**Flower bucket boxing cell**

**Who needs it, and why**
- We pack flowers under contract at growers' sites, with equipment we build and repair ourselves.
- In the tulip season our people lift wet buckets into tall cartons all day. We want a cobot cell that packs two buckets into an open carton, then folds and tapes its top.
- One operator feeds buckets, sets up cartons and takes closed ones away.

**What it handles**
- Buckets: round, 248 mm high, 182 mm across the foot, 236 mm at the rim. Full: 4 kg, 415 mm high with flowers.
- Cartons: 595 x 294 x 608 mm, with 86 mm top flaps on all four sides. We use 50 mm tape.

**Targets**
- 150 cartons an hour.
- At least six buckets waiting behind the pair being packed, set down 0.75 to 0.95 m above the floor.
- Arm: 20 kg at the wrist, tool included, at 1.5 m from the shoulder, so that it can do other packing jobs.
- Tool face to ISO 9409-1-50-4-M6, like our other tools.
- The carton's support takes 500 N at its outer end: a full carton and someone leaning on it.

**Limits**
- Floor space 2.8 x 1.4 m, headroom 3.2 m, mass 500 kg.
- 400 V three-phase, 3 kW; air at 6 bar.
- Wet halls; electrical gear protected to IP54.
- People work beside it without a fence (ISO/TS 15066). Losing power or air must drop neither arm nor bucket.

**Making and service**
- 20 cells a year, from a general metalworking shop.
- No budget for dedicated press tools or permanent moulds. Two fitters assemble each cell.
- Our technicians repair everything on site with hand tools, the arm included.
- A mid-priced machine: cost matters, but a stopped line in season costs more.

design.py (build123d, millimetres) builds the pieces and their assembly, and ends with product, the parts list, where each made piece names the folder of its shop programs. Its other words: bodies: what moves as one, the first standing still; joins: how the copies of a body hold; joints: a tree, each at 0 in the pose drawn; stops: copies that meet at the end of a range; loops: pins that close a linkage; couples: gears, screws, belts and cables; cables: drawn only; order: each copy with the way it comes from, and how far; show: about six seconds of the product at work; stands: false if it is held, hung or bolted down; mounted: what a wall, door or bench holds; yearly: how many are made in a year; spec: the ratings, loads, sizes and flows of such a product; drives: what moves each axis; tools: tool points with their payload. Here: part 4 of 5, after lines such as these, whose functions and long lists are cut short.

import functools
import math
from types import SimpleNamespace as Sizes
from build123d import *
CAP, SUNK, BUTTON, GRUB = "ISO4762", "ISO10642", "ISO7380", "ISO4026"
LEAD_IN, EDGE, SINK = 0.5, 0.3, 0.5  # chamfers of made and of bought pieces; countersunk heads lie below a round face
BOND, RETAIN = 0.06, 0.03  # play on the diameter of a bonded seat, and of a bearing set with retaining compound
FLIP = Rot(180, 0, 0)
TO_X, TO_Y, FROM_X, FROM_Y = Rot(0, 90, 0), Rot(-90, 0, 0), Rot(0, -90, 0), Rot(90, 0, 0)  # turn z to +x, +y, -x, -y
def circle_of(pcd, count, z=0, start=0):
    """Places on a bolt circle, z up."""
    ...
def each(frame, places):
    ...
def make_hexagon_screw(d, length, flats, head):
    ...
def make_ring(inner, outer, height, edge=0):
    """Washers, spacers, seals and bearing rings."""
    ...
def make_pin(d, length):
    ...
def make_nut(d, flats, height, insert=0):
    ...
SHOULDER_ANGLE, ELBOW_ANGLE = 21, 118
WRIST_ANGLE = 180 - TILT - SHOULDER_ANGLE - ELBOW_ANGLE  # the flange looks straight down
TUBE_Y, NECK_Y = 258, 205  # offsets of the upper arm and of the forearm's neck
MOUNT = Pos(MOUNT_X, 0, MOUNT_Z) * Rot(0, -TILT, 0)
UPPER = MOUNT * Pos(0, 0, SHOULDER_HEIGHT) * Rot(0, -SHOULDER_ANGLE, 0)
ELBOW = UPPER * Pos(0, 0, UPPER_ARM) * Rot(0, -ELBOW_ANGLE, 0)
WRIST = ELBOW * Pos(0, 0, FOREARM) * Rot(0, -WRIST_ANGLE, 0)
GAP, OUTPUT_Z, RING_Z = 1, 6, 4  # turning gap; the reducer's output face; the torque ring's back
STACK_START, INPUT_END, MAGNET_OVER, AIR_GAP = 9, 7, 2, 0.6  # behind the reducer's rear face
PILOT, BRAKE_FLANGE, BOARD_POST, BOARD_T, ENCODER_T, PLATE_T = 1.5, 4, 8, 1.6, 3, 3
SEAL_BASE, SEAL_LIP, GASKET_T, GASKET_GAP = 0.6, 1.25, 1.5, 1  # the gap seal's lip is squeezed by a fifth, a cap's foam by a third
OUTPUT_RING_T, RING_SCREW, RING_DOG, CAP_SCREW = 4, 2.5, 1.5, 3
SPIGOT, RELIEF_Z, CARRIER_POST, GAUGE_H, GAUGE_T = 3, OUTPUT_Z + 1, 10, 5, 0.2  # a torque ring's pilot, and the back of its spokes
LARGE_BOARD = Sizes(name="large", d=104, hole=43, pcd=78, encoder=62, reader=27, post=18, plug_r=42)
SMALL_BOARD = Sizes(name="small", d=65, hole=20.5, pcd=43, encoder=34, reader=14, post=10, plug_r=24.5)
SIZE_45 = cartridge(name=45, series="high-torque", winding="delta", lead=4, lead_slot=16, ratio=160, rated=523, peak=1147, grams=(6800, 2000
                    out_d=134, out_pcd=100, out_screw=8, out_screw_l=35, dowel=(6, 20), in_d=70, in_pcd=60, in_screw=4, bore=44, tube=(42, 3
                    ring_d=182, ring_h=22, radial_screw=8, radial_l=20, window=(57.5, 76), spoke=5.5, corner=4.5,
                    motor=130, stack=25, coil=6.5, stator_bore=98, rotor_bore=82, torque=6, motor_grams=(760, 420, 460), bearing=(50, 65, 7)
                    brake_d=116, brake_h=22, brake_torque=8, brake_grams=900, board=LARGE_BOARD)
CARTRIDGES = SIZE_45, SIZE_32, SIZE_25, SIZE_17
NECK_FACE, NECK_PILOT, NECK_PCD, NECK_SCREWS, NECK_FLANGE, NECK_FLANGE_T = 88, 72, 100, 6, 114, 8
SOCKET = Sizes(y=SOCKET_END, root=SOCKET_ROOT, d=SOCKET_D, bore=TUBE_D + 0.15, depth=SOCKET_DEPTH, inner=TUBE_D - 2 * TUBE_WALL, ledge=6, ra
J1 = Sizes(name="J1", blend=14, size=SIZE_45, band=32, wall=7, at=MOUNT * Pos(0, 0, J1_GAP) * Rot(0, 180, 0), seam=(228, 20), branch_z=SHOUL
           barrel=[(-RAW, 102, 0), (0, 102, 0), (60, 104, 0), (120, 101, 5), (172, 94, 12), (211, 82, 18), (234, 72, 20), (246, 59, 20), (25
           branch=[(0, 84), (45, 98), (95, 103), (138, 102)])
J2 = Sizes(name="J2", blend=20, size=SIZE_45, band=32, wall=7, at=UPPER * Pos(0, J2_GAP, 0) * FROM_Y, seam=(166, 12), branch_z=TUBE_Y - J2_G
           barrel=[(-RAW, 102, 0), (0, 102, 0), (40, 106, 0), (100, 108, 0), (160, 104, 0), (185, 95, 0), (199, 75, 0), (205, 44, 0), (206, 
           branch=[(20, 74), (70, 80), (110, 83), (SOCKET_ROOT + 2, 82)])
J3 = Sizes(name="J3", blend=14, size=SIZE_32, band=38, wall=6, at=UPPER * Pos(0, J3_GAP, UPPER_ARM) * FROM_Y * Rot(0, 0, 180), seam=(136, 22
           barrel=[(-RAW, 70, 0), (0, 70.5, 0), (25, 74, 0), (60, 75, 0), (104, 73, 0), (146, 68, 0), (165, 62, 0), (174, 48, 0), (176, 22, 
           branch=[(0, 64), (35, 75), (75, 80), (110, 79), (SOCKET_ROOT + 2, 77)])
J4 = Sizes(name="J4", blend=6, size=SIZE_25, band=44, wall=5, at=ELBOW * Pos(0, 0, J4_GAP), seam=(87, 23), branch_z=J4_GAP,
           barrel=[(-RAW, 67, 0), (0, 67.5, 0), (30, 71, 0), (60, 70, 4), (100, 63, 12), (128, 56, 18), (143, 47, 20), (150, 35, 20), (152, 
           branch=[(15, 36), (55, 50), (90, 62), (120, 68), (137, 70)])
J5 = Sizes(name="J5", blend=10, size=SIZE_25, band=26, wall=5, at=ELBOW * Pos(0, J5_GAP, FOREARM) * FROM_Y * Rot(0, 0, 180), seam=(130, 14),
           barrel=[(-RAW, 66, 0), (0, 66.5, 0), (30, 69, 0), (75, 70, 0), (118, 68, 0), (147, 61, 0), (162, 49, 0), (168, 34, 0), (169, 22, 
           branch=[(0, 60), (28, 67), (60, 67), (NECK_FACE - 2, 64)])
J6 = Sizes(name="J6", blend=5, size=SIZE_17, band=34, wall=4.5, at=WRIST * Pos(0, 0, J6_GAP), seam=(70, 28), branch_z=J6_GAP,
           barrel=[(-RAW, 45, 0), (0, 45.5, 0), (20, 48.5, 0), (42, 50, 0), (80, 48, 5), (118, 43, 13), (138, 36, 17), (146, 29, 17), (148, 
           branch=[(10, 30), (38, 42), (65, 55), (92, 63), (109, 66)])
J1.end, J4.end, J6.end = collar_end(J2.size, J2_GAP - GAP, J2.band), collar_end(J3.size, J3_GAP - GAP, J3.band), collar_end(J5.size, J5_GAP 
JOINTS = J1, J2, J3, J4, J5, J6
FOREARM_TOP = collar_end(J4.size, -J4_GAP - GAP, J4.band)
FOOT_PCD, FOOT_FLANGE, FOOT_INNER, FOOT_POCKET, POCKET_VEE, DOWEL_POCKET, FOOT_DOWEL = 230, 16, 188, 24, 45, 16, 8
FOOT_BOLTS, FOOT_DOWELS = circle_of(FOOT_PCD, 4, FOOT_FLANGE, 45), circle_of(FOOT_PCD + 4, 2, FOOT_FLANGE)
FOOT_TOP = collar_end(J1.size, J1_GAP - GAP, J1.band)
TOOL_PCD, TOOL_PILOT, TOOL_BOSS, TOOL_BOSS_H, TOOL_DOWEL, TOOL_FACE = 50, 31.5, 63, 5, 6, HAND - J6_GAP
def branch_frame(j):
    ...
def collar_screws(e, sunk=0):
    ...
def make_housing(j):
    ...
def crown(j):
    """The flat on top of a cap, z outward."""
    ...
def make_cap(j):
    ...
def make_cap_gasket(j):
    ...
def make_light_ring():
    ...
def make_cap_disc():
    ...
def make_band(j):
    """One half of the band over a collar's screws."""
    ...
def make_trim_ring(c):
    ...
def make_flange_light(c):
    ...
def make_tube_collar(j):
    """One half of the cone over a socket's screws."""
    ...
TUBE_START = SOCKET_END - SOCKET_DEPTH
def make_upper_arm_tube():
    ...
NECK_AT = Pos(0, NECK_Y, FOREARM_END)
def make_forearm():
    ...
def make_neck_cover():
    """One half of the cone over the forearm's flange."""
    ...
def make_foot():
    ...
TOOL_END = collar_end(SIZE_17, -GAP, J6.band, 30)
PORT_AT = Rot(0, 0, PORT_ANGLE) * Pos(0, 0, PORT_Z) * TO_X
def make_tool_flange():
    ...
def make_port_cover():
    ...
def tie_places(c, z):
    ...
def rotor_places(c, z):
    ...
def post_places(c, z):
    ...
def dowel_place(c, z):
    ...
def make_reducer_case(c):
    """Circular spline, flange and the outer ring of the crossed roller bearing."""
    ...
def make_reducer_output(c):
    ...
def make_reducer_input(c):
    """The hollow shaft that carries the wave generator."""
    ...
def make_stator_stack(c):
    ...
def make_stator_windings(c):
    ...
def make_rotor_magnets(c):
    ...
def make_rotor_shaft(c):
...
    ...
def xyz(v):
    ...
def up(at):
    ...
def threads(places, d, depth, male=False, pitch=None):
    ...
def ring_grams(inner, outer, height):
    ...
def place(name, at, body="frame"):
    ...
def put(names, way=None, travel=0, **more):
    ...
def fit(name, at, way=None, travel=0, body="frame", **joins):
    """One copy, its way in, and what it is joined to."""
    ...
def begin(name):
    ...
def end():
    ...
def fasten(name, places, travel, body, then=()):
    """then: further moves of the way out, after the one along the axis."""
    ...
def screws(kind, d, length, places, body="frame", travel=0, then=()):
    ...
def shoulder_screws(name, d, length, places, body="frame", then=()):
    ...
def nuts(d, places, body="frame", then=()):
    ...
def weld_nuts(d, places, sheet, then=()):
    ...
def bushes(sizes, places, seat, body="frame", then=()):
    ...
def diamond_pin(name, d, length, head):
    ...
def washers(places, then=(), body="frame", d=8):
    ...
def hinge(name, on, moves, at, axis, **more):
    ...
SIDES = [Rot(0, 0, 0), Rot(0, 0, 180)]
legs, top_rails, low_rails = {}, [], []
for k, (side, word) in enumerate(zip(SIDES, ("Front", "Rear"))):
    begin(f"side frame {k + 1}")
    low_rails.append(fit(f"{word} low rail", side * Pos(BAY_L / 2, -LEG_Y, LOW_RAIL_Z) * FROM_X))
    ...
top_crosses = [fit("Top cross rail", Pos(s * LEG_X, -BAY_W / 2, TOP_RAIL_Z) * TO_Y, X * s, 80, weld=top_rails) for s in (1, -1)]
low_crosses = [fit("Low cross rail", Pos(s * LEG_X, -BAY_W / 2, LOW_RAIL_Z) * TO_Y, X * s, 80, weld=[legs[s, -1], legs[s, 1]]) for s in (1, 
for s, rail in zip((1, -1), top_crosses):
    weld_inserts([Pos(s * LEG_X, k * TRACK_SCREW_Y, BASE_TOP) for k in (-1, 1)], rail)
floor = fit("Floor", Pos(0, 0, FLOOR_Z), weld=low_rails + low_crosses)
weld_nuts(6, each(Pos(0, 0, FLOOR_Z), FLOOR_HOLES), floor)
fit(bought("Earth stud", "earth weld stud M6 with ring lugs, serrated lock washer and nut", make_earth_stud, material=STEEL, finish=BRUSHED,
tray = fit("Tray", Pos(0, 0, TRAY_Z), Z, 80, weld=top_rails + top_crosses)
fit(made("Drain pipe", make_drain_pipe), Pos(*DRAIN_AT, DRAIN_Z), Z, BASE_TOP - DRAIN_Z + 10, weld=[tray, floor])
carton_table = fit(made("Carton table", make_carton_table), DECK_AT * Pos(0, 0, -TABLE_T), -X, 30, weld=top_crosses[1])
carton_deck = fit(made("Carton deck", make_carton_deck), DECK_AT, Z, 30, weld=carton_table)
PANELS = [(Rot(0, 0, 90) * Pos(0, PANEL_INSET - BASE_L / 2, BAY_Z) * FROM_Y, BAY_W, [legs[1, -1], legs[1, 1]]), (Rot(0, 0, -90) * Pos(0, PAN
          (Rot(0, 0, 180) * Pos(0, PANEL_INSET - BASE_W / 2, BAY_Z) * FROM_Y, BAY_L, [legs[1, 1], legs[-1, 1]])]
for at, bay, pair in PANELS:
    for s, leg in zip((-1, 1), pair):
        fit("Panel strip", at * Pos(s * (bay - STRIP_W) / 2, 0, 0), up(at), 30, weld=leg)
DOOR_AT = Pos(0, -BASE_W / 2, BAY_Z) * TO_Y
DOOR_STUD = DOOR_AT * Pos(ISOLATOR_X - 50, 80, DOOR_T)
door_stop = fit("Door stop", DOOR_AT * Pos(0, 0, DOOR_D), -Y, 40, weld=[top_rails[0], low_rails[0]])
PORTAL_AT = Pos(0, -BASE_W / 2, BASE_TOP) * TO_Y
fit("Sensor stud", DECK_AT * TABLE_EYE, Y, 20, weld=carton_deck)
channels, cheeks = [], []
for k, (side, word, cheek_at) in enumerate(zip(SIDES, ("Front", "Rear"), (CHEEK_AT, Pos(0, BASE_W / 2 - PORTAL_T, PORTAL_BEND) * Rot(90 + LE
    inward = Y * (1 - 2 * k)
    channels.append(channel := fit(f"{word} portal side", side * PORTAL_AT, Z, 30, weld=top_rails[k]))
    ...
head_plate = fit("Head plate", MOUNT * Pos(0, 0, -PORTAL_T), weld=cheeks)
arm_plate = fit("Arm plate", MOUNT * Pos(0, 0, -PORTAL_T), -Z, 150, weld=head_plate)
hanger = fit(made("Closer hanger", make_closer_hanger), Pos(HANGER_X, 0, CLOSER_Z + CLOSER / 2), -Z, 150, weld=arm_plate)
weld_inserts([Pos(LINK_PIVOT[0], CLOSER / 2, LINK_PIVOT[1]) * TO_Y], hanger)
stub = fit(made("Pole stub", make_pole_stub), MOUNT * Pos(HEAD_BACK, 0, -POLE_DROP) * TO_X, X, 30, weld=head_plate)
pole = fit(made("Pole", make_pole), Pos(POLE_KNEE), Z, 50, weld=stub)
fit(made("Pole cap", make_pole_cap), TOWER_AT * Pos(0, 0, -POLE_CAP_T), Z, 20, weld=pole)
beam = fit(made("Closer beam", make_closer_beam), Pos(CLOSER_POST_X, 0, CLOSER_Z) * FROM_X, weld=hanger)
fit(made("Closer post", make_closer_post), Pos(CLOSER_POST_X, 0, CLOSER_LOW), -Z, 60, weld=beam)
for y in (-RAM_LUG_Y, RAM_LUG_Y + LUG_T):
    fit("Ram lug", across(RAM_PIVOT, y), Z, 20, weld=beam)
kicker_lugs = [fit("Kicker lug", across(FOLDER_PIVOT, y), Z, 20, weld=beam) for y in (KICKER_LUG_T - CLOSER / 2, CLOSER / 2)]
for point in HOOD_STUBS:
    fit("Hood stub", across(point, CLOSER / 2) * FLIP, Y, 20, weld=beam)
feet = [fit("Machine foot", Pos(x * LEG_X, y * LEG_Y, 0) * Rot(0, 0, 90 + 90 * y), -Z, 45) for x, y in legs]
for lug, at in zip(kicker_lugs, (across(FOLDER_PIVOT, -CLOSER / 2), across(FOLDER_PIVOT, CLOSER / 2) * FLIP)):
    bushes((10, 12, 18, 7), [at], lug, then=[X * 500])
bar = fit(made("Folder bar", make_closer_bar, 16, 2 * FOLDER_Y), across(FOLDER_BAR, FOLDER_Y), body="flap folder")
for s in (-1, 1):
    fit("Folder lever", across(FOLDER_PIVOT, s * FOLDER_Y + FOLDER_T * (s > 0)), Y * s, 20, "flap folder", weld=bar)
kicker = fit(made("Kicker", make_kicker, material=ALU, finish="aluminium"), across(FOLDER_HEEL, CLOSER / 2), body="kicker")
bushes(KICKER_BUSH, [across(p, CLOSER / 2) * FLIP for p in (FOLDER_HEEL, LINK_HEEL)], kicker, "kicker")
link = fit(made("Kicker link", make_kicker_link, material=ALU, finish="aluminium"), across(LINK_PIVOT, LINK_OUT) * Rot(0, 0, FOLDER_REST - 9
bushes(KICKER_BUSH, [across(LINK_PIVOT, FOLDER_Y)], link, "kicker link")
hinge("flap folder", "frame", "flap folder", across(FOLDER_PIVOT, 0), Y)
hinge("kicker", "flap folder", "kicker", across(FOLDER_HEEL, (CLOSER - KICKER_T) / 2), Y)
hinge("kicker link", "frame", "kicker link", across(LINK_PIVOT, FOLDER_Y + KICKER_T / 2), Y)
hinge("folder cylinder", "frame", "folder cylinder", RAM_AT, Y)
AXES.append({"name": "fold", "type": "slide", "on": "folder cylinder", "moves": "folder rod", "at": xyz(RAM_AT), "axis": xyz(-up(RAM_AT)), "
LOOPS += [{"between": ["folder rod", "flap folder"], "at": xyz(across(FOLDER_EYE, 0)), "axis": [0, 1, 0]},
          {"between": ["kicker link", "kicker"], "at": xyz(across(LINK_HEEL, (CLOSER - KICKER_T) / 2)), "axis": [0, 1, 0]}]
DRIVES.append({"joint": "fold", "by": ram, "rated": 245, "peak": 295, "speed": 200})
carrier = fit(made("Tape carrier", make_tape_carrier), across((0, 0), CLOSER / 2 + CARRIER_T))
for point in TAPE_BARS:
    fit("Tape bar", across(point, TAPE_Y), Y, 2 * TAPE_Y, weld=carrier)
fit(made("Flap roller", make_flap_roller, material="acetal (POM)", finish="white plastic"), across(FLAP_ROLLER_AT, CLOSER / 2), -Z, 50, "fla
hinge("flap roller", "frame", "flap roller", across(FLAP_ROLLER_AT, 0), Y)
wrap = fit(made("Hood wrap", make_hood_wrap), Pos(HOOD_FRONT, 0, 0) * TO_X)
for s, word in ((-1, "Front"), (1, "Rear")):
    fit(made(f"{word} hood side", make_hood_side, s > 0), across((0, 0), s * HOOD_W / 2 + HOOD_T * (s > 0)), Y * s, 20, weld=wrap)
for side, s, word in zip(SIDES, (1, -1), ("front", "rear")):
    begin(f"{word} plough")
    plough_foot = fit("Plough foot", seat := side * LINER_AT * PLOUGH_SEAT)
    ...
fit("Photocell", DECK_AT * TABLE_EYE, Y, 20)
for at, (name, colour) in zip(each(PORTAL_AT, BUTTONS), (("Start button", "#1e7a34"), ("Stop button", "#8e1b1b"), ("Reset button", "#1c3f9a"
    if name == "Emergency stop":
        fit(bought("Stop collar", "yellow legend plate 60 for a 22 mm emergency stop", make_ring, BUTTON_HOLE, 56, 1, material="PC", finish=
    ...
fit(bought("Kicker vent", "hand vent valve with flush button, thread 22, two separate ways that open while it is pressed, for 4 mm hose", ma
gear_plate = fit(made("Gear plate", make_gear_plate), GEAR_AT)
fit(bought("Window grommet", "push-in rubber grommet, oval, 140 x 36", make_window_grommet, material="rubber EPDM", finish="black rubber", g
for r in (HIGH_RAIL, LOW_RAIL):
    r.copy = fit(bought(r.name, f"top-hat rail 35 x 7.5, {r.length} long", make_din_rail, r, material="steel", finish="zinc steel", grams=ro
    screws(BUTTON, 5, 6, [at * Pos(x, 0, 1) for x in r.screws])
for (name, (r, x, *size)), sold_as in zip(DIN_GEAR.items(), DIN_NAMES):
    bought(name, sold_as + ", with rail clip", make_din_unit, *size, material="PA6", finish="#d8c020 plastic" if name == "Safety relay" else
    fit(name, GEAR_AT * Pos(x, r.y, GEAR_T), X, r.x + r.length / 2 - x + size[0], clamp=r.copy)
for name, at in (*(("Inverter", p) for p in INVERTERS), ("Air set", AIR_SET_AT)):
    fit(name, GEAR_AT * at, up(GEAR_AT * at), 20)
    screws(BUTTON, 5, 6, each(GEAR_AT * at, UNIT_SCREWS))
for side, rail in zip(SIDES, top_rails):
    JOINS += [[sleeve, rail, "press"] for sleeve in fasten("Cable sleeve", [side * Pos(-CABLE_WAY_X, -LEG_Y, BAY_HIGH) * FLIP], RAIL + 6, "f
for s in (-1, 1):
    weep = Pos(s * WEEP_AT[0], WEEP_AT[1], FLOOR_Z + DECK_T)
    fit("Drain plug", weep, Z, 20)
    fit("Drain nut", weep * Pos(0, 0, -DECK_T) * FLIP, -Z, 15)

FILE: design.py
for s, word in ((-1, "left"), (1, "right")):
    body, lock_at = f"{word} door", DOOR_AT * Pos(s * LOCK_X, 0, 0) * Rot(0, 0, 90 - 90 * s)
    begin(body)
    door = fit(made(f"{word.title()} door", make_door, s), DOOR_AT, body=body)
    put(seal := place(bought(f"{word.title()} door seal", f"self-adhesive EPDM foam tape {SEAL_W} x {SEAL_T}, and D section {SEAL_W} x {HINGE_SEAL}", make_door_seal, s, material="foam", finish="black rubber", grams=12), DOOR_AT, body), in_place="wound")
    JOINS.append([seal, door, "glue"])
    if s < 0:
        fit("Earth stud", DOOR_STUD, Y, 20, body, weld=door)
        at = DOOR_AT * Pos(ISOLATOR_X, 0, 0)
        fit(bought("Isolator", "load break switch, 4 poles, 400 V 25 A, door mounting", make_isolator, material="PA6", finish="light grey plastic", grams=130), at, Y, 30, body)
        fit(bought("Isolator knob", "rotary handle with plate 66 x 66 for a load break switch", make_isolator_knob, material="PA6", finish="black plastic", grams=60, threads=threads([Pos(0, k * ISOLATOR_SCREWS, 0) for k in (-1, 1)], 4, 6.5)), at, -Y, 15, body)
        screws(BUTTON, 4, 10, [at * Pos(0, k * ISOLATOR_SCREWS, DOOR_T + 3) for k in (-1, 1)], body)
    end()
    put(f"@{body}", -Y, 80)
    fit("Door washer", Pos(s * PIVOT_X, PIVOT_Y, BAY_LOW), -Y, 30)
    shoulder_screws("Door pivot", 8, 10, [Pos(s * PIVOT_X, PIVOT_Y, BAY_LOW + 10), Pos(s * PIVOT_X, PIVOT_Y, BAY_HIGH - 10) * FLIP], then=[Y * 100, X * s * 120])
    put(lock := [place("Lock body", lock_at, body), place("Lock cam", lock_at, f"{word} lock")], path=[[0, 105, 0], [s * 640, 0, 0]])
    fit("Lock plate", lock_at, -Y, 15, body)
    screws(BUTTON, 4, 10, [lock_at * Pos(0, k * LOCK_SCREWS, DOOR_T + 3) for k in (-1, 1)], body, 110, [X * s * 600])
    hinge(f"{word} lock", body, f"{word} lock", lock_at, Y, range=[0, 90], holds_by=lock)
    hinge(body, "frame", body, (s * PIVOT_X, PIVOT_Y, BAY_Z), Z * s, range=[0, DOOR_SWING], after={f"{word} lock": 90})
    STOPS += [{"joint": body, "at": 0, "between": [door, door_stop]}, {"joint": body, "at": DOOR_SWING, "between": [door, legs[s, -1]]}]

bought("Cable gland", "cable gland M20 x 1.5", make_gland, material="PA6", finish="black plastic", grams=12, threads=threads([Location()], 20, 10, True, 1.5))
bought("Gland nut", "lock nut M20 x 1.5 for a cable gland", make_nut, 20, 26, 5, material="PA6", finish="black plastic", grams=3, threads=threads([Pos(0, 0, 5)], 20, 5, pitch=1.5))


def gland(at, t):
    fit("Cable gland", at, up(at), 15)
    fit("Gland nut", at * Pos(0, 0, -t) * FLIP, -up(at), 12)


bought("Grommet", "push-in rubber grommet 14, bore 8", make_grommet, material="rubber EPDM", finish="black rubber", grams=2)
for side, front in zip(SIDES, (True, False)):
    for at in each(side * PORTAL_AT, grommet_places(front)):
        fit("Grommet", at, X, 15, press=channels[not front])
fit("Grommet", MOUNT * Pos(HEAD_BACK - PORTAL_T, 0, -POLE_DROP) * FROM_X, -Plane(MOUNT).x_dir, 15, press=head_plate)
made("End panel", make_panel, BAY_W), made("Rear panel", make_panel, BAY_L, True)
bought("Cabinet fan", "filter fan 24 V 5 W, 55 m3/h, cut-out 125", make_vent, FAN_DEPTH, material="ABS V0", finish="light grey plastic", grams=380)
bought("Outlet filter", "outlet grille with filter mat, cut-out 125", make_vent, FILTER_DEPTH, material="ABS V0", finish="light grey plastic", grams=160)
for k, ((at, bay, _), name) in enumerate(zip(PANELS, ("End panel", "End panel", "Rear panel"))):
    begin(f"panel {k + 1}")
    panel = fit(name, at)
    seal = bought(f"{name} seal", f"self-adhesive EPDM foam tape {PANEL_SEAL} x {PANEL_SEAL}, {bay - 2 * STRIP_W} long", make_panel_seal, bay, material="foam", finish="black rubber", grams=round(bay / 70))
    for side in SIDES:
        fit(seal, at * side, -up(at), 15, glue=panel)
    if name == "Rear panel":
        for x in GLAND_X:
            gland(at * Pos(-x, -GLAND_DROP, PANEL_T), PANEL_T)
        for x, vent in zip(VENT_X, ("Cabinet fan", "Outlet filter")):
            fit(vent, seat := at * Pos(-x, 0, PANEL_T), Y, FAN_DEPTH + 5)
            screws(BUTTON, 5, 16, each(seat, VENT_SCREWS))
            nuts(5, [p * Pos(0, 0, -VENT_T - PANEL_T) * FLIP for p in each(seat, VENT_SCREWS)])
    end()
    put(f"@panel {k + 1}", up(at), FAN_DEPTH + 10)
    screws(BUTTON, 5, 8, each(at, panel_screws(bay)))

# ---------------------------------------------------------------- Roller track
fit(made("Roller channel", make_roller_channel), Pos(0, 0, BASE_TOP), Z, 30)
screws(BUTTON, 6, 12, each(Pos(0, 0, BASE_TOP), TRACK_SCREWS))
made("Roller", make_roller, material="acetal (POM)", finish="white plastic")
put([place("Roller", Pos(x, 0, BASE_TOP + ROLLER_Z) * TO_Y, f"roller {k + 1}") for k, x in enumerate(ROLLER_X)], Z, 30)
for k, x in enumerate(ROLLER_X):
    hinge(f"roller {k + 1}", "frame", f"roller {k + 1}", (x, 0, BASE_TOP + ROLLER_Z), Y, lifts_off=True)

# ---------------------------------------------------------------- Belt drives
FLANGE_BEARING = f"oval flanged bearing unit, shaft 20, bolts {BEARING_BOLTS} apart, with set screw"
GEARMOTOR = "right-angle gear motor 400 V 0.25 kW, 80 rpm, 25 N m, bore 20"
bought("Flange bearing", FLANGE_BEARING, make_bearing_housing, material="cast iron", finish=DARK, grams=190), bought("Flange bearing ring", FLANGE_BEARING, make_bearing_ring, material="bearing steel", finish="blackened steel", grams=55, threads=threads([BEARING_GRUB], 5, 4))
for name, hand, shape in (("Gearmotor", ", side A", make_gearmotor), ("Opposite gearmotor", ", side B", make_opposite_gearmotor)):
    bought(name, GEARMOTOR + hand, shape, material="aluminium", finish=DARK, grams=7500)
    bought(f"{name} sleeve", GEARMOTOR + hand, make_gearmotor_sleeve, material="steel", finish="steel", grams=375)
bought("Key", "parallel key DIN6885 A 6 x 6 x 40", make_key, material="steel C45", finish="steel", grams=11)
bought("Gearbox spacer", f"spacer sleeve 6.4 x 14 x {GEARBOX_GAP}", make_ring, 6.4, 14, GEARBOX_GAP, material=STEEL, finish="blackened steel", grams=33)
made("Nut plate", make_nut_plate)


def flange_bearing(at, body, travel):
    put([place("Flange bearing", at), place("Flange bearing ring", at * Pos(0, 0, 0.5), body)], up(at), travel)
    screws(GRUB, 5, 5, [at * Pos(0, 0, 0.5) * BEARING_GRUB * Pos(0, 0, 1 - SHAFT_PLAY / 2)], body)
    screws(CAP, 6, 18, each(at * Pos(0, 0, BEARING_FOOT), BEARING_HOLES))


def drive_shaft(name, sizes, at, body, d):
    shaft = fit(name, at, up(at), sizes.end - sizes.start, body)
    screws(GRUB, 8, 16, [at * Pos(SHAFT_D / 2 - FLAT_DEPTH + 16, 0, z) * TO_X for z in sizes.flats], body, d / 2)
    return shaft


def gearmotor(joint, at, sizes, body, shaft, speed):
    """at is the middle of the pulley, z along its shaft."""
    face = at * Pos(0, 0, sizes.key - GEARBOX_H / 2)
    fit("Key", at * Pos(SHAFT_D / 2 - KEY_DEPTH, 0, sizes.key) * TO_X, Plane(at).x_dir, 15, body, press=shaft)
    put([place("Gearbox spacer", face * p * Pos(0, 0, -GEARBOX_GAP)) for p in GEARBOX_BOLTS], up(at), 20)
    name = "Opposite gearmotor" if "rear" in joint else "Gearmotor"
    put(unit := [place(name, face), place(f"{name} sleeve", face, body)], up(at), GEARBOX_H + 20)
    screws(CAP, 6, 130, each(face * Pos(0, 0, GEARBOX_H), GEARBOX_BOLTS))
    hinge(joint, "frame", body, at, up(at))
    DRIVES.append({"joint": joint, "by": unit, "rated": 25, "peak": 45, "speed": speed})


made("Side beam", make_side_beam), made("Tension tab", make_tension_tab), made("Side shaft", make_shaft, SIDE_SHAFT, material="stainless steel 303"), made("Idler axle", make_idler_axle, material="stainless steel 303")
made("Drive pulley", make_pulley, PULLEY_D, PULLEY_L, SIDE_SHAFT.flats, PULLEY_RIM, material=ALU, finish="aluminium"), made("Idler pulley", make_idler_pulley, material=ALU, finish="aluminium")
bought("Idler bearing outer", "BEARING 6002", make_ring, 21, IDLER_BEARING[1], IDLER_BEARING[2], EDGE), bought("Idler bearing inner", "BEARING 6002", make_ring, IDLER_BEARING[0], 20.4, IDLER_BEARING[2], EDGE)
bought("Jack screw", f"ISO4017 M6x{JACK_L}", make_hexagon_screw, 6, JACK_L, 10, 4)
bought("Jack pad", f"spacer sleeve 8.4 x {JACK_PAD_D} x {JACK_PAD_H}", make_ring, 8.4, JACK_PAD_D, JACK_PAD_H, material=STEEL, finish=BRUSHED, grams=13)
bought("Side belt", "high-grip flat belt 100 x 3, closed in place by a lace joint", make_belt, PULLEY_D, SIDE_DRIVE_X - SIDE_IDLER_X, SIDE_BELT_W, SIDE_BELT_T, material="rubber", finish="#7c7f82 rubber", grams=850)
for s, word in ((-1, "front"), (1, "rear")):
    mid, joint, idler = Pos(0, s * SIDE_Y, SIDE_Z), f"{word} side belt", f"{word} idler"
    drive_at, idler_at = mid * Pos(SIDE_DRIVE_X, 0, 0), mid * Pos(SIDE_IDLER_X, 0, 0)
    begin(f"{word} belt unit")
    beam = fit("Side beam", mid * Rot(90 + 90 * s, 0, 0) * Pos(0, PULLEY_D / 2 - 0.3, 0) * FROM_Y)
    for turn in (Location(), FLIP):
        fit("Tension tab", mid * turn * Pos(TAB_X, 0, BEAM_H / 2) * Rot(0, 0, 90) * FROM_Y, up(turn), 20, weld=beam)
        fit("Nut plate", drive_at * turn * Pos(0, 0, BEAM_H / 2), up(turn), 20, weld=beam)
    weld_nuts(6, each(drive_at * Pos(0, 0, AXLE_L / 2) * FLIP, GEARBOX_BOLTS), beam, [Y * s * 100])
    weld_nuts(8, [mid * Pos(k * SHELF_SCREW_X, 0, -AXLE_L / 2) for k in (-1, 1)], beam, [Y * s * 100])
    begin(idler)
    pulley = fit("Idler pulley", idler_at, body=idler)
    axle = fit("Idler axle", idler_at, Z, AXLE_L)
    for turn in (Location(), FLIP):
        at = idler_at * turn * Pos(0, 0, IDLER_SEAT)
        put(pair := [place("Idler bearing outer", at, idler), place("Idler bearing inner", at)], up(at), 20)
        JOINS += [[pair[0], pulley, "glue"], [pair[1], axle, "glue"]]
    end()
    put(f"@{idler}", -X, 100)
    fasten("Jack pad", ends := [idler_at * turn * Pos(0, 0, BEAM_H / 2) for turn in (Location(), FLIP)], 5, "frame")
    screws(BUTTON, 8, 25, [p * Pos(0, 0, JACK_PAD_H) for p in ends])
    for p in ends:
        fasten("Jack screw", [p * Pos(JACK_PAD_D / 2 + JACK_L, 0, JACK_Z) * TO_X], JACK_L + 2, "frame", [up(p) * 40])
    drive = fit("Drive pulley", drive_at, X, 110, joint)
    shaft = drive_shaft("Side shaft", SIDE_SHAFT, drive_at, joint, PULLEY_D)
    flange_bearing(drive_at * Pos(0, 0, BEAM_H / 2 + NUT_PLATE_T), joint, 150)
    flange_bearing(drive_at * FLIP * Pos(0, 0, BEAM_H / 2 + NUT_PLATE_T), joint, 35)
    gearmotor(joint, drive_at, SIDE_SHAFT, joint, shaft, 480)
    put(belt := place("Side belt", mid * Pos((SIDE_DRIVE_X + SIDE_IDLER_X) / 2, 0, 0)), in_place="wound")
    end()
    put(f"@{word} belt unit", path=[[0, 0, 45], [1260, 0, 0]])
    washers(seats := [mid * Pos(k * SHELF_SCREW_X, 0, -BEAM_H / 2 - SHELF_T) * FLIP for k in (-1, 1)], [X * 800])
    screws(CAP, 8, 20, [p * Pos(0, 0, 1.6) for p in seats], travel=50, then=[X * 800])
    hinge(idler, "frame", idler, idler_at, Z)
    COUPLES.append({"follows": idler, "drive": joint, "between": [pulley, drive], "belt": belt})

# ---------------------------------------------------------------- Bucket conveyor
CONVEYOR = Pos(0, CONVEYOR_Y, 0)
made("Front conveyor cheek", make_conveyor_cheek, True), made("Rear conveyor cheek", make_conveyor_cheek, False), made("Conveyor tie", make_conveyor_tie), made("Guide rail", make_guide_rail)
made("Stand leg", make_stand_leg), made("Stand brace", make_stand_brace), made("Stand plate", make_leg_plate, STAND, 4, STAND_THREAD)
made("Drum", make_pulley, DRUM_D, DRUM_L, DRUM_FLATS, material=ALU, finish="aluminium")
made("Head shaft", make_shaft, HEAD_SHAFT, material="stainless steel 303"), made("Tail shaft", make_shaft, TAIL_SHAFT, material="stainless steel 303")
bought("Stand foot", "levelling foot M16 x 90, flat base 80 with anchor hole", make_stand_foot, material=STEEL, finish=BRUSHED, grams=640, threads=threads([Pos(0, 0, 105)], 16, 90, True))
bought("Edge strip", "clip-on edge profile for 3 mm sheet, PE", make_edge_strip, material="HDPE", finish="white plastic", grams=150)
bought("Guide bracket", "guide rail bracket with clamp knob and clip for 12 mm rod", make_guide_bracket, material="PA6-GF30", finish="black plastic", grams=210)
begin("bucket conveyor")
BEDS = [CONVEYOR * Pos((HEAD_DRUM_X + TAIL_DRUM_X) / 2 + s * (BED_L / 2 + 1), 0, BED_TOP - BED_T) for s in (-1, 1)]
bed = fit(made("Conveyor bed", make_conveyor_bed), BEDS[0])
CONVEYOR_STUD = CONVEYOR * Pos(-460, -CONVEYOR_W / 2, 720) * FROM_Y
EYES = [CONVEYOR * Pos(x, 0, CHEEK_TOP - EYE_DROP) * SIDES[1] * FROM_Y * Pos(0, 0, CONVEYOR_W / 2) for x in EYE_X]


def on_cheek(side, x, z, out):
    """z points outward, from the belt's middle."""
    return CONVEYOR * Pos(x, 0, z) * side * FROM_Y * Pos(0, 0, out)


def nut_plate_at(side, x):
    return on_cheek(side, x, DRUM_Z, CONVEYOR_IN) * Rot(0, 0, -45) * FLIP


cheeks = []
for word, side, way in zip(("Front", "Rear"), SIDES, (-Y, Y)):
    begin(f"{word} conveyor cheek".lower())
    cheeks.append(cheek := fit(f"{word} conveyor cheek", CONVEYOR * side * Pos(0, -CONVEYOR_IN, 0) * FROM_Y, weld=bed))
    fit("Nut plate", nut_plate_at(side, HEAD_DRUM_X), -way, 70, weld=cheek)
    weld_nuts(6, [on_cheek(side, x, GUIDE_Z + z, CONVEYOR_IN) * FLIP for x in BRACKET_X for z in BRACKET_SCREW_Z], cheek, [-way * 60])
    if word == "Front":
        weld_nuts(6, each(on_cheek(side, HEAD_DRUM_X, DRUM_Z, CONVEYOR_IN) * Rot(0, 0, 90) * FLIP, GEARBOX_BOLTS), cheek, [-way * 60])
        weld_nuts(6, [on_cheek(side, x, STOP_Z, CONVEYOR_IN) * p * FLIP for x in STOP_X for p in STOP_SCREWS], cheek, [-way * 60])
        fit("Earth stud", CONVEYOR_STUD, way, 20, weld=cheek)
    else:
        for at in EYES:
            fit("Sensor stud", at, way, 20, weld=cheek)
    end()
    put(f"@{word} conveyor cheek".lower(), way, 80)
fit("Conveyor bed", BEDS[1], Z, 40, weld=cheeks)
for x in TIE_X:
    fit("Conveyor tie", CONVEYOR * Pos(x, -LIP_IN, LIP_Z) * TO_Y, -Z, 30, weld=cheeks)
for x in STAND_X:
    pair = []
    for s, cheek in zip((-1, 1), cheeks):
        at = CONVEYOR * Pos(x, s * STAND_Y, STAND_Z) * Rot(0, 0, 90 * s)
        pair.append(fit("Stand leg", at, -Z, 80, weld=cheek))
        fit("Stand plate", at * Pos(0, 0, -STAND_THREAD), -Z, 20, weld=pair[-1])
    fit("Stand brace", CONVEYOR * Pos(x, STAND / 2 - STAND_Y, BRACE_Z) * TO_Y * Rot(0, 0, 45), X, 60, weld=pair)
put(stand_feet := [place("Stand foot", CONVEYOR * Pos(x, s * STAND_Y, 0)) for x in STAND_X for s in (-1, 1)], -Z, 50)
put([place("Nut plate", nut_plate_at(side, TAIL_DRUM_X)) for side in SIDES], X, 140)
drums = []
for x, way, name, sizes, body in ((HEAD_DRUM_X, -X, "Head shaft", HEAD_SHAFT, "bucket belt"), (TAIL_DRUM_X, X, "Tail shaft", TAIL_SHAFT, "tail drum")):
    at = CONVEYOR * Pos(x, 0, DRUM_Z) * FROM_Y * Rot(0, 0, 90)
    drums.append(fit("Drum", at, way, 140, body))
    shaft = drive_shaft(name, sizes, at, body, DRUM_D)
    for side, travel in zip(SIDES, (sizes.end - 100, 35)):
        flange_bearing(on_cheek(side, x, DRUM_Z, CONVEYOR_W / 2) * Rot(0, 0, -45), body, travel)
    if sizes.key:
        gearmotor(body, at, sizes, body, shaft, 240)
    else:
        hinge(body, "frame", body, at, up(at))
put(belt := place(bought("Bucket belt", "PVC conveyor belt 200 x 2, closed in place by a lace joint", make_belt, DRUM_D, TAIL_DRUM_X - HEAD_DRUM_X, BELT_W, BELT_T, material="rubber", finish="#0a8a14 rubber", grams=2400),
                  CONVEYOR * Pos((HEAD_DRUM_X + TAIL_DRUM_X) / 2, 0, DRUM_Z) * FROM_Y), in_place="wound")
COUPLES.append({"follows": "tail drum", "drive": "bucket belt", "between": drums[::-1], "belt": belt})
for k, (side, cheek) in enumerate(zip(SIDES, cheeks)):
    fit("Edge strip", CONVEYOR * Pos((CONVEYOR_X0 + CONVEYOR_X1) / 2, 0, CHEEK_TOP) * side * Pos(0, -CONVEYOR_IN - CHEEK_T / 2, 0), Z, 25, clamp=cheek)
    brackets = []
    for x in BRACKET_X:
        at = CONVEYOR * Pos(x, 0, GUIDE_Z) * side * Pos(0, -CONVEYOR_W / 2, 0)
        brackets.append(fit("Guide bracket", at, -Plane(at).y_dir, 30))
        screws(CAP, 6, 16, [at * Pos(0, -8, z) * FROM_Y for z in BRACKET_SCREW_Z], travel=60)
    fit("Guide rail", CONVEYOR * Pos(CONVEYOR_X0, (2 * k - 1) * GUIDE_Y, GUIDE_Z) * TO_X, X, BRACKET_X[-1] - CONVEYOR_X0 + 30, clamp=brackets)
put([place("Photocell", at) for at in EYES], Y, 20)
nuts(6, [at * Pos(0, 0, 3) for at in EYES])
STOPPER = f"stopper air cylinder 32 x {STOP_STROKE} with foot, guided rod {STOP_ROD} for 100 N side load, and flow controls"
bought("Stop cylinder", STOPPER, make_stop_cylinder, material="aluminium", finish="aluminium", grams=650), bought("Stop rod", STOPPER, make_pin, STOP_ROD, STOP_BODY - 10, material=STEEL, finish="chrome", grams=280)
BUCKET_STOPS = [on_cheek(SIDES[0], x, STOP_Z, CONVEYOR_W / 2) for x in STOP_X]

for at, name in zip(BUCKET_STOPS, ("first stop", "second stop")):
    put(unit := [place("Stop cylinder", at), place("Stop rod", at, name)], -Y, 20)
    screws(CAP, 6, 16, each(at * Pos(0, 0, 8), STOP_SCREWS))
    AXES.append({"name": name, "type": "slide", "on": "frame", "moves": name, "at": xyz(at), "axis": xyz(Y), "range": [0, STOP_STROKE]})
    DRIVES.append({"joint": name, "by": unit, "rated": 400, "peak": 480, "speed": 400})
end()
put("@bucket conveyor", Y, 300)

# ---------------------------------------------------------------- Arm
LINKS = ["frame", "shoulder", "upper arm", "elbow", "forearm", "wrist", "tool"]
# for each joint: housing, the links that carry its case and its output, axis, range from the pose as drawn, speed
ARM = [("Shoulder housing", 1, 0, up(MOUNT), (-360, 360), 100), ("Lower arm housing", 2, 1, -Y, (-125 - SHOULDER_ANGLE, 125 - SHOULDER_ANGLE), 80), ("Upper arm housing", 2, 3, -Y, (-160 - ELBOW_ANGLE, 160 - ELBOW_ANGLE), 100),
       ("Elbow housing", 3, 4, up(ELBOW), (-360, 360), 180), ("Forearm housing", 4, 5, -Y, (-360 - WRIST_ANGLE, 360 - WRIST_ANGLE), 180), ("Wrist housing", 5, 6, up(WRIST), (-360, 360), 180)]
# the end of the link that each joint's torque ring turns with
for j, frame, e in zip(JOINTS, (MOUNT, J1.at * branch_frame(J1), J4.at * branch_frame(J4), ELBOW * FLIP, J6.at * branch_frame(J6), J6.at * FLIP), (FOOT_TOP, J1.end, J4.end, FOREARM_TOP, J6.end, TOOL_END)):
    j.out, j.radial_screws = frame * Pos(0, 0, e.y + GAP) * Rot(0, 0, e.clocked) * FLIP, each(frame, collar_screws(e, SINK))
for c in CARTRIDGES:
    n, (bore, outer, width) = c.name, c.bearing
    middle = (bore + outer) / 2
    reducer = f"strain wave reducer, slim hollow unit {n}, {c.series} series, {c.ratio} to 1, {c.rated} N m, with crossed roller output bearing"
    motor = f"frameless torque motor {c.motor} x {c.stack}, 48 V, {c.torque} N m, {c.winding} winding"
    brake = f"spring-applied hollow brake {c.brake_torque} N m, 48 V, bore {bore}"
    bearing = f"thin section bearing {bore} x {outer} x {width}, radial, sealed"
    bought(f"Reducer case {n}", reducer, make_reducer_case, c, material="alloy steel", finish="grey steel", grams=c.grams[0], threads=threads(tie_places(c, c.rear), c.tie, 3 * c.tie))
    bought(f"Reducer output {n}", reducer, make_reducer_output, c, material="bearing steel", finish="bright steel", grams=c.grams[1], threads=threads(circle_of(c.out_pcd, c.count, OUTPUT_Z), c.out_screw, 2.2 * c.out_screw))
    bought(f"Wave generator {n}", reducer, make_reducer_input, c, material="alloy steel", finish="bright steel", grams=c.grams[2], threads=threads(rotor_places(c, c.rear - INPUT_END), c.in_screw, INPUT_END - 0.4))
    bought(f"Stator stack {n}", motor + ", stator", make_stator_stack, c, material="laminated silicon steel", finish="steel", grams=c.motor_grams[0])
    bought(f"Stator windings {n}", motor + ", stator", make_stator_windings, c, material="copper, potted", finish="copper", grams=c.motor_grams[1])
    bought(f"Rotor {n}", motor + ", rotor", make_rotor_magnets, c, material="steel ring with neodymium magnets", finish="nickel", grams=c.motor_grams[2])
    bought(f"Rotor bearing outer {n}", bearing, make_ring, middle + 0.4, outer, width, EDGE, material="bearing steel", finish="steel", grams=ring_grams(middle, outer, width))
    bought(f"Rotor bearing inner {n}", bearing, make_ring, bore, middle - 0.4, width, EDGE, material="bearing steel", finish="steel", grams=ring_grams(bore, middle, width))
    bought(f"Wave spring {n}", f"wave washer for a {outer} mm bearing, 2 high free", make_ring, outer - 5, outer - 0.5, 1, material="spring steel", finish="blackened steel", grams=ring_grams(outer - 5, outer, 0.6))
    bought(f"Brake {n}", brake, make_brake_body, c, material="steel", finish="blackened steel", grams=c.brake_grams, threads=threads(post_places(c, c.brake_z), 3, 7))
    bought(f"Brake disc {n}", brake, make_brake_disc, c, material="steel", finish="grey steel", grams=round(c.brake_grams / 8))
    bought(f"Motor encoder ring {n}", f"magnetic encoder ring {c.board.encoder}, bore {bore}, incremental", make_ring, bore + BOND, c.board.encoder, ENCODER_T, material="steel", finish="black rubber", grams=ring_grams(bore, c.board.encoder, ENCODER_T))
    bought(f"Output encoder ring {n}", f"magnetic encoder ring {c.board.encoder}, bore {c.tube[2]}, absolute 19 bit, for a set screw", make_output_encoder_ring, c, material="steel", finish="black rubber",
           grams=ring_grams(c.tube[2], c.board.encoder, OUTPUT_RING_T), threads=threads([ring_screw(c.board.encoder)], RING_SCREW, (c.board.encoder - c.tube[2]) / 2))
    bore, outer, width = c.tube_bearing
    middle, bearing = (bore + outer) / 2, f"thin section bearing {bore} x {outer} x {width}, radial, shielded"
    bought(f"Tube bearing outer {n}", bearing, make_ring, middle + 0.4, outer, width, 0.2, material="bearing steel", finish="steel", grams=ring_grams(middle, outer, width))
    bought(f"Tube bearing inner {n}", bearing, make_ring, bore, middle - 0.4, width, 0.2, material="bearing steel", finish="steel", grams=ring_grams(bore, middle, width))
    bought(f"Strain gauge {n}", f"foil strain gauge, half bridge 1000 ohm for bending, {gauge_length(c)} x {GAUGE_H}", make_strain_gauge, c, material="polyimide", finish="#c08a30 plastic", grams=0.02)
    bought(f"Gap seal {n}", f"face lip seal {c.flange + 1} x {c.collar:g}, NBR", make_gap_seal, c, material="rubber NBR", finish="black rubber", grams=round(ring_grams(c.flange + 1, c.collar, SEAL_BASE) / 5, 1))
    made(f"Rotor shaft {n}", make_rotor_shaft, c, material="steel C45", finish="steel")
    made(f"Motor housing {n}", make_motor_housing, c, material=ALU, finish="aluminium")
    made(f"Torque ring {n}", make_torque_ring, c, material="aluminium 7075-T6", finish="aluminium")
    made(f"Cable tube {n}", make_cable_tube, c, material=ALU, finish="aluminium")
    made(f"Bearing carrier {n}", make_bearing_carrier, c, material=ALU, finish="aluminium")
for b in (LARGE_BOARD, SMALL_BOARD):
    made(f"Servo board {b.name}", make_servo_board, b, material="FR4", finish="green")
    made(f"Cable plate {b.name}", make_cable_plate, b)
for height in (BOARD_POST, CARRIER_POST, LARGE_BOARD.post, SMALL_BOARD.post):
    bought(f"Standoff M3x{height}", f"hexagon standoff, male and female, M3 x {height}", make_standoff, height, material="brass", finish="nickel", grams=round(height / 7, 1), threads=threads([Location()], 3, 6, True) + threads([Pos(0, 0, height)], 3, 6.5))
bought("Encoder reader", "magnetic encoder read head for a circuit board, 3.3 V, with a turn counter that needs no battery", make_encoder_reader, material="epoxy", finish="black plastic", grams=0.3)
bought("Encoder screw", f"set screw M{RING_SCREW} x 6 with dog point", make_encoder_screw, material=STEEL, finish=BRUSHED, grams=0.2, threads=threads([Location()], RING_SCREW, 5, True))
made("Cap disc", make_cap_disc, material=NYLON, finish=BLUE)
TRIMS = {"J1": ("Trim ring 45", GREY), "J2": ("Trim ring 45", GREY), "J3": ("Trim ring 32", GREY), "J4": ("Forearm ring", BLUE), "J5": ("Trim ring 25", GREY), "J6": ("Flange light ring", "#2fa8b4 plastic")}


def even_length(least, step=5):
    return step * math.ceil(least / step)


def build_joint(j):
    """The cartridge on the bench, then into its housing; the board follows from behind, so that the leads pass the housing's bore."""
    name, case, output, axis, limits, speed = ARM[JOINTS.index(j)]
    c, b, at, case, output, rotor = j.size, j.size.board, j.at, LINKS[case], LINKS[output], f"{j.name} rotor"
    n, front, rear = c.name, up(at), -up(at)
    begin(f"{j.name} rotor")
    shaft = fit(f"Rotor shaft {n}", at, body=rotor)
    magnets = fit(f"Rotor {n}", at, front, c.stack + 10, rotor, glue=shaft)
    end()
    begin(f"{j.name} stator")
    motor_housing = fit(f"Motor housing {n}", at, body=case)
    put(stator := [place(f"Stator stack {n}", at, case), place(f"Stator windings {n}", at, case)], front, c.stack + 25)
    JOINS.append([stator[0], motor_housing, "glue"])
    end()
    begin(f"{j.name} board")
    board_at = at * Pos(0, 0, c.board_z) * FLIP
    board = fit(f"Servo board {b.name}", board_at, body=case)
    for z, turn in ((BOARD_T, Location()), (0, FLIP)):
        fit("Encoder reader", board_at * Pos(b.reader, 0, z) * turn, up(board_at * turn), 10, case, solder=board)
    end()
    begin(f"{j.name} cartridge")
    put(reducer := [place(f"Reducer case {n}", at, case), place(f"Reducer output {n}", j.out, output), place(f"Wave generator {n}", at, rotor)])
    put(f"@{j.name} rotor", rear, 20)
    screws(CAP, c.in_screw, even_length(c.rear - INPUT_END - c.hub_z + 4), each(at, rotor_places(c, c.hub_z)), rotor)
    put(f"@{j.name} stator", rear, c.rear - c.brake_z + 15)
    seat = at * Pos(0, 0, c.bearing_z) * FLIP
    put(bearing := [place(f"Rotor bearing outer {n}", seat, case), place(f"Rotor bearing inner {n}", seat, rotor)], rear, 45)
    JOINS.append([bearing[1], shaft, "glue"])
    fit(f"Wave spring {n}", seat * Pos(0, 0, c.bearing[2]), rear, 40, case)
    put(brake := [place(f"Brake {n}", at, case), place(f"Brake disc {n}", at, rotor)], rear, c.brake_h + 10)
    JOINS.append([brake[1], shaft, "glue"])
    screws(CAP, c.tie, even_length(c.rear - c.back + BRAKE_FLANGE + 1.2 * c.tie), each(at, tie_places(c, c.back - BRAKE_FLANGE)), case)
    fit(f"Motor encoder ring {n}", at * Pos(0, 0, c.brake_z - 1.5) * FLIP, rear, 10, rotor, glue=shaft)
    fasten(f"Standoff M3x{BOARD_POST}", each(at, post_places(c, c.brake_z)), 10, case)
    end()
    begin(f"{j.name} torque sensor")
    torque_ring = fit(f"Torque ring {n}", j.out, body=output)
    for p in each(j.out, gauge_places(c)):
        put(gauge := place(f"Strain gauge {n}", p, output), path=[xyz(up(p) * 2), xyz(front * c.ring_h)])
        JOINS.append([gauge, torque_ring, "glue"])
    d, length = c.dowel
    if c is SIZE_45:  # so far from the pilot, which centres the ring, a round dowel would bind: a diamond pin clocks it
        fit(diamond_pin(f"Diamond pin {d}x{length}", d, length, length // 2), j.out * dowel_place(c, OUTPUT_Z + length / 2) * FLIP, rear, length, output, press=torque_ring)
    else:
        fit(bought(f"Dowel {d}x{length}", f"ISO2338 {d}x{length}", make_pin, d, length), j.out * dowel_place(c, OUTPUT_Z - length / 2), rear, length, output, press=torque_ring)
    tube = fit(f"Cable tube {n}", at, rear, c.ring_top, output, glue=torque_ring)
    end()
    begin(j.name)
    housing = fit(made(name, make_housing, j, material=CAST, finish=BLUE), at, body=case)
    put(f"@{j.name} cartridge", front, 5 - c.plate_z)
    screws(CAP, c.screw, {6: 25, 5: 22, 4: 18, 3: 14}[c.screw], each(at, circle_of(c.pcd, c.count, c.seat + c.flange_t)), case)
    fit(f"Gap seal {n}", at, front, 15, case, glue=housing)
    put(f"@{j.name} board", rear, 60)
    fasten(f"Standoff M3x{CARRIER_POST}", each(at, post_places(c, c.board_z - BOARD_T)), 10, case)
    put(f"@{j.name} torque sensor", front, c.ring_top - c.mouth_z)
    screws(CAP, c.out_screw, c.out_screw_l, each(j.out, circle_of(c.out_pcd, c.count, c.ring_top)), output)
    fit(f"Output encoder ring {n}", seat := at * Pos(0, 0, c.absolute_z) * FLIP, rear, 40, output)
    fasten("Encoder screw", [seat * ring_screw(c.tube[2] + 10.4)], (b.encoder - c.tube[2]) / 2 + 2, output, [rear * 60])
    begin(f"{j.name} tube bearing")
    carrier = fit(f"Bearing carrier {n}", seat := at * Pos(0, 0, c.carrier_z) * FLIP, body=case)
    put(bearing := [place(f"Tube bearing outer {n}", seat * Pos(0, 0, -1), case), place(f"Tube bearing inner {n}", seat * Pos(0, 0, -1), output)], rear, 10)
    JOINS.append([bearing[0], carrier, "glue"])
    end()
    put(f"@{j.name} tube bearing", rear, 30)
    JOINS.append([bearing[1], tube, "press"])  # a push fit by hand, without compound: it comes off for service
    fasten(f"Standoff M3x{b.post}", each(at, post_places(c, c.carrier_z - PLATE_T)), 10, case)
    fit(f"Cable plate {b.name}", at * Pos(0, 0, c.plate_z) * FLIP, rear, 20, case)
    screws(BUTTON, 3, 8, each(at, post_places(c, c.plate_z - PLATE_T)), case)
    end()
    k = JOINTS.index(j)
    hinge(j.name, LINKS[k], LINKS[k + 1], at, axis, range=list(limits))
    hinge(rotor, case, rotor, at, axis)
    COUPLES.append({"follows": rotor, "drive": j.name, "ratio": c.ratio * (1 if case == LINKS[k + 1] else -1), "between": [reducer[2], reducer[1]], "unit": True})
    DRIVES.append({"joint": j.name, "by": [stator[0], magnets], "rated": c.rated, "peak": c.peak, "speed": speed, "brake": True})
    j.housing, j.case, j.output = housing, case, output


def trim(j, link):
    name, finish = TRIMS[j.name]
    if j is J6:
        made(name, make_flange_light, j.size, material="resin", finish=finish)
    else:
        made(name, make_trim_ring, j.size, material=STRIP, finish=finish, folder=f"trim_ring_{j.size.name}")
    fit(name, j.at * Pos(0, 0, j.band), -up(j.at), j.band + 5, j.output, glue=link)


def couple_up(j, link):
    """Radial screws through a link's collar into the torque ring, and the band over them."""
    screws(SUNK, j.size.radial_screw, j.size.radial_l, j.radial_screws, j.output)
    band = made(f"{j.name} band", make_band, j, material=STRIP, finish=GREY if j is J1 else BLUE, folder="j1_band" if j is J2 else None)
    for side, more in zip(SIDES, ({"turn": {"at": xyz(j.at), "axis": xyz(up(j.at)), "angle": 180}}, {})):  # the first half is slid round behind the branch
        put(half := place(band, j.at * side, j.output), -Plane(j.at).y_dir, 90, **more)
        JOINS.append([half, link, "glue"])


def half_covers(name, at, body, on):
    for turn in SIDES:
        fit(name, at * turn, Plane(at * turn).x_dir, 90, body, glue=on)


# A round dowel locates the foot, and a diamond pin, its lands across the line between them, only clocks it.
FOOT_PIN_L, FOOT_PIN_HEAD = 30, 15
for name, p in zip((bought("Foot dowel", f"ISO2338 {FOOT_DOWEL}x{FOOT_PIN_L}", make_pin, FOOT_DOWEL, FOOT_PIN_L), diamond_pin("Foot diamond pin", FOOT_DOWEL, FOOT_PIN_L, FOOT_PIN_HEAD)), FOOT_DOWELS):
    fit(name, MOUNT * p * Pos(0, 0, -FOOT_FLANGE - PORTAL_T - 12), up(MOUNT), 25, press=arm_plate)
begin("arm")
for j in JOINTS:
    build_joint(j)
foot = fit(made("Foot", make_foot, material=CAST, finish=GREY), MOUNT)
trim(J1, foot)
put("@J1", up(MOUNT), 40)
couple_up(J1, foot)
trim(J2, J1.housing)
put("@J2", Y, 40)
couple_up(J2, J1.housing)
fit(made("Upper arm tube", make_upper_arm_tube, material=ALU, finish=GREY), UPPER * Pos(0, TUBE_Y, TUBE_START), up(UPPER), 60, "upper arm", glue=[J2.housing, J3.housing])
put("@J3", up(UPPER), 60)
for j, word in ((J2, "Lower"), (J3, "Upper")):
    screws(SUNK, SOCKET.screw, 12, each(j.at * branch_frame(j), collar_screws(SOCKET, SINK)), "upper arm")
    half_covers(made(f"{word} tube collar", make_tube_collar, j, material=NYLON, finish=BLUE), j.at * branch_frame(j), "upper arm", j.housing)
begin("elbow")
put("@J4")
trim(J3, J4.housing)
end()
put("@elbow", -Y, 40)
couple_up(J3, J4.housing)
begin("forearm")
forearm = fit(made("Forearm", make_forearm, material=CAST, finish=BLUE), ELBOW, body="forearm")
trim(J4, forearm)
put("@J5", up(ELBOW), 20)
for at in each(ELBOW * NECK_AT * FLIP, circle_of(NECK_PCD, NECK_SCREWS, NECK_FLANGE_T + 2)):
    screws(CAP, 5, 20, [at], "forearm", then=[Plane(at).x_dir * 330])
half_covers(made("Neck cover", make_neck_cover, material=NYLON, finish=BLUE), ELBOW * NECK_AT * FLIP, "forearm", J5.housing)
end()
put("@forearm", up(ELBOW), 40)
couple_up(J4, forearm)
begin("wrist")
put("@J6")
trim(J5, J6.housing)
end()
put("@wrist", -Y, 40)
couple_up(J5, J6.housing)
begin("tool flange")
flange = fit(made("Tool flange", make_tool_flange, material=ALU, finish="aluminium"), J6.at, body="tool")
trim(J6, flange)
fit(made("Port cover", make_port_cover, material=NYLON, finish=GREY), J6.at * PORT_AT, up(J6.at * PORT_AT), 15, "tool", glue=flange)
end()
put("@tool flange", -Z, 30)
couple_up(J6, flange)
light_ring = fit(made("Light ring", make_light_ring, material="resin", finish="#45f0e0 plastic"), J1.at, up(MOUNT), 30, "shoulder", glue=J1.housing)
for j in JOINTS:
    bought(f"{j.name} gasket", f"self-adhesive EPDM foam tape {j.wall:g} x {GASKET_T}", make_cap_gasket, j, material="foam", finish="black rubber", grams=0.8)
    fit(f"{j.name} gasket", j.at, -up(j.at), 90, j.case, glue=light_ring if j is J1 else j.housing)
    cap = fit(made(f"{j.name} cap", make_cap, j, material=NYLON, finish=BLUE), j.at, -up(j.at), 90, j.case)
    screws(CAP, CAP_SCREW, 8, [j.at * Pos(0, 0, j.size.plate_z - PLATE_T - 3) * FLIP], j.case, 90)
    fit("Cap disc", j.at * crown(j), up(j.at * crown(j)), 10, j.case, glue=cap)

# ---------------------------------------------------------------- Twin gripper
GRIPPER = Pos((J6.at * Pos(0, 0, TOOL_FACE)).position)
HEADS = [GRIPPER * side * Pos(-HEAD_PITCH / 2, 0, 0) for side in SIDES]
GRIP = f"compact air cylinder 40 x {GRIP_STROKE + GRIP_SQUEEZE}, inside thread M8, with position switch and check valves"
made("Gripper plate", make_gripper_plate), made("Gripper skirt", make_gripper_skirt, SKIRT_H), made("Inner skirt", make_gripper_skirt, COUPLING_H - 1), made("Crank lug", make_crank_lug)
made("Finger crank", make_finger_crank, material=ALU, finish="aluminium"), made("Finger blade", make_finger_blade), made("Finger tab", make_finger_tab), made("Finger claw", make_finger_claw)
made("Grip spool", make_grip_spool, material="stainless steel 303"), made("Cylinder post", make_cylinder_post, material=ALU, finish="aluminium"), made("Cylinder seat", make_cylinder_seat, material=ALU, finish="aluminium")
bought("Grip cylinder", GRIP, make_grip_cylinder, material="aluminium", finish="aluminium", grams=330, threads=threads([p * FLIP for p in CYLINDER_THREADS], 6, 14))
bought("Grip piston", GRIP, make_grip_piston, material=STEEL, finish=BRUSHED, grams=32, threads=threads([Pos(0, 0, GRIP_CYLINDER_H + ROD_OUT + GRIP_STROKE)], 8, 14))
bought("Claw pad", f"rubber edge channel for {CLAW_T} mm sheet, NBR 60 Shore A, {CLAW_W} long", make_claw_pad, material="rubber NBR", finish="black rubber", grams=3)
bought("Grip valve", "pneumatic solenoid valve 5/2, M5, 24 V DC, two coils", make_grip_valve, material="aluminium", finish="white plastic", grams=90)
bought("Head spacer", f"spacer sleeve 5.3 x 10 x {COUPLING_H}", make_ring, 5.3, 10, COUPLING_H, material="aluminium", finish="aluminium", grams=3)

PIN_L = 2 * (LUG_Y + CRANK_LUG_T)


def fit_finger(finger, at, *path):
    begin(finger)
    blade = fit("Finger blade", at * Pos(FINGER_R, 0, 0) * Rot(0, 0, -90) * FROM_Y, body=finger)
    fit("Finger tab", at * Pos(0, -CRANK_T / 2, 0) * FROM_Y, -Plane(at).x_dir, 30, finger, weld=blade)
    claw = fit("Finger claw", tip := at * Pos(0, 0, FINGER_TIP - CLAW_T), -Z, 20, finger, weld=blade)
    fit("Claw pad", tip, -Plane(at).x_dir, 15, finger, glue=claw)
    end()
    put(f"@{finger}", path=[xyz(way) for way in path])
    screws(BUTTON, 5, 10, [at * Pos(CRANK_R, -CRANK_T / 2 - CRANK_LUG_T, z) * FROM_Y for z in FINGER_HOLES[::2]], finger)


TOOL_PIN_L, TOOL_PIN_HEAD = 11, 5  # the spigot centres the tool, and the pin only clocks it, in the flange's hole
begin("tool changer")
coupling = fit(bought("Quick coupling", "manual tool changer for ISO 9409-1-50-4-M6, 25 kg", make_quick_coupling, material="aluminium", finish="black", grams=220, threads=threads(each(Pos(0, 0, -COUPLING_H) * FLIP, COUPLING_THREADS), 6, 11)), GRIPPER, body="tool")
fit(diamond_pin("Tool dowel", TOOL_DOWEL, TOOL_PIN_L, TOOL_PIN_HEAD), GRIPPER * Pos(0, TOOL_PCD / 2, TOOL_PIN_HEAD - TOOL_PIN_L) * Rot(0, 0, 90), Z, 15, "tool", press=coupling)
end()
put("@tool changer", -Z, 20)
screws(CAP, 6, 25, each(GRIPPER * Pos(0, 0, 8 - COUPLING_H) * FLIP, circle_of(TOOL_PCD, 4, 0, 45)), "tool", 35)
begin("gripper")
fit(made("Gripper bridge", make_gripper_bridge, material=ALU, finish="aluminium"), GRIPPER * Pos(0, 0, BRIDGE_Z), body="tool")
for head, word in zip(HEADS, ("left", "right")):
    spool = f"{word} spool"
    begin(f"{word} cylinder")
    fit("Cylinder seat", head * Pos(0, 0, CYLINDER_Z), body="tool")
    put(cylinder := [place("Grip cylinder", head * Pos(0, 0, CYLINDER_Z), "tool"), place("Grip piston", head * Pos(0, 0, CYLINDER_Z), spool)], Z, 20)
    put([place("Cylinder post", head * Pos(0, s * POST_Y, CYLINDER_Z), "tool") for s in (-1, 1)], Z, 20)
    screws(BUTTON, 6, 16, [head * p * Pos(0, 0, CYLINDER_Z - SEAT_T) * FLIP for p in CYLINDER_THREADS], "tool")
    screws(BUTTON, 6, 16, [head * Pos(0, s * POST_Y, CYLINDER_Z - SEAT_T) * FLIP for s in (-1, 1)], "tool")
    fit("Grip spool", head * Pos(0, 0, CRANK_Z), Z, 40, spool)
    screws(BUTTON, 8, 30, [head * Pos(0, 0, CRANK_Z + SPOOL_HALF)], spool)
    end()
    put(f"@{word} cylinder", -Z, 30)
    screws(BUTTON, 6, 20, [head * Pos(0, s * POST_Y, -COUPLING_H) for s in (-1, 1)], "tool")
    fit("Grip valve", head * Pos(0, 0, -COUPLING_H), Z, 20, "tool")
    screws(CAP, 3, 25, [head * Pos(s * VALVE_SCREW_X, 0, VALVE_H - 3 - COUPLING_H) for s in (-1, 1)], "tool")
    put([place("Head spacer", head * p * Pos(0, 0, -COUPLING_H), "tool") for p in HEAD_SCREWS], Z, 20)
    begin(f"{word} head")
    top = fit("Gripper plate", head, body="tool")
    for corner in CORNERS:
        for y in (-LUG_Y, LUG_Y + CRANK_LUG_T):
            fit("Crank lug", head * corner * Pos(CRANK_R, y, 0) * FROM_Y, -Z, 20, "tool", weld=top)
    for turn in range(0, 360, 90):
        fit("Gripper skirt" if turn else "Inner skirt", head * Rot(0, 0, turn - 90) * Pos(0, HEAD / 2 - 2, 0) * FROM_Y, -Z, 20, "tool", weld=top)
    end()
    put(f"@{word} head", Z, 80)
    screws(BUTTON, 5, 30, each(head * Pos(0, 0, HEAD_T), HEAD_SCREWS), "tool")
    AXES.append({"name": f"{word} grip", "type": "slide", "on": "tool", "moves": spool, "at": xyz(head * Pos(0, 0, CRANK_Z)), "axis": [0, 0, -1], "range": [0, GRIP_STROKE]})
    DRIVES.append({"joint": f"{word} grip", "by": cylinder, "rated": 625, "peak": 750, "speed": 20})
    for k, corner in enumerate(CORNERS):
        at, finger = head * corner, f"{word} finger {k + 1}"
        outward, sideways = Plane(at).x_dir, Plane(at).y_dir
        begin(f"{finger} crank")
        crank = fit("Finger crank", pivot := at * Pos(CRANK_R, CRANK_T / 2, CRANK_Z) * FROM_Y, body=finger)
        bushes((6, 8, 12, 8), [pivot * Pos(0, 0, CRANK_T)], crank, finger)
        end()
        put(f"@{finger} crank", outward, 20)
        shoulder_screws("Crank pin", 6, PIN_L, [at * Pos(CRANK_R, -PIN_L / 2, CRANK_Z) * FROM_Y], "tool")
        nuts(5, [at * Pos(CRANK_R, PIN_L / 2, CRANK_Z) * TO_Y], "tool")
        if k < 2:
            fit_finger(finger, at, -Z * 70)
        hinge(finger, "tool", finger, at * Pos(CRANK_R, 0, CRANK_Z), -sideways)
        LOOPS.append({"between": [spool, finger], "type": "slot", "at": xyz(at * Pos(NOSE_R, 0, CRANK_Z)), "axis": xyz(sideways), "along": xyz(outward)})
end()
put("@gripper", -Z, 40)
screws(BUTTON, 6, 20, each(GRIPPER * Pos(0, 0, BRIDGE_Z) * FLIP, COUPLING_THREADS), "tool")

# ---------------------------------------------------------------- Buckets and carton
bought("Bucket", "flower bucket, 240 mm", make_bucket, material="PP", finish="black plastic", grams=250, prop=True)
bought("Tulip leaves", "bunch of tulips in water", make_tulip_leaves, material="foam", finish="#93ab95 plastic", grams=3200, prop=True)
bought("Tulip heads", "bunch of tulips in water", make_tulip_heads, material="foam", finish="#8c1c1c plastic", grams=500, prop=True)


def filled_bucket(name, at, body, **joins):
    begin(name)
    bucket = fit("Bucket", at, body=body, **joins)
    put(bunch := [place("Tulip leaves", at, body), place("Tulip heads", at * Pos(0, 0, LEAVES_H), body)], Z, BUCKET_H)
    JOINS.append([bunch[0], bucket, "rests"])
    end()


for head, word in zip(HEADS, ("left", "right")):  # the last two fingers of a head are set against a bucket
    open_side = -Plane(head).y_dir * 250
    filled_bucket(f"{word} bucket", head * Pos(0, 0, -BUCKET_DROP), "tool")
    put(f"@{word} bucket", path=[xyz(open_side)])
    for k in (2, 3):
        fit_finger(f"{word} finger {k + 1}", head * CORNERS[k], Plane(head * CORNERS[k]).x_dir * 20, open_side)
end()
fit(bought("Carton", "open carton 595 x 294 x 608", make_carton, material="card", finish="#b08a5e paint", grams=900, prop=True), Pos(CARTON_X, 0, TRACK_TOP), Z, 60, rests=carton_deck)
put("@arm", path=[xyz(up(MOUNT) * 20), [0, 0, 260]])
for at in each(MOUNT, FOOT_BOLTS):
    screws(CAP, 12, 35, [at], travel=60, then=[Plane(at).x_dir * 400])
for k, x in enumerate(WAITING_X):
    filled_bucket(f"waiting bucket {k + 1}", CONVEYOR * Pos(x, 0, DRUM_Z + DRUM_D / 2 + BELT_T), "frame", rests=belt)
    put(f"@waiting bucket {k + 1}", Z, 60)

# ================================================================ Cables and hoses
POWER, EARTH, MOTOR_LEAD, SIGNAL, AIR = "black rubber", "#3fa030 rubber", "#d86a10 rubber", "grey rubber", "#2a6fd0 plastic"
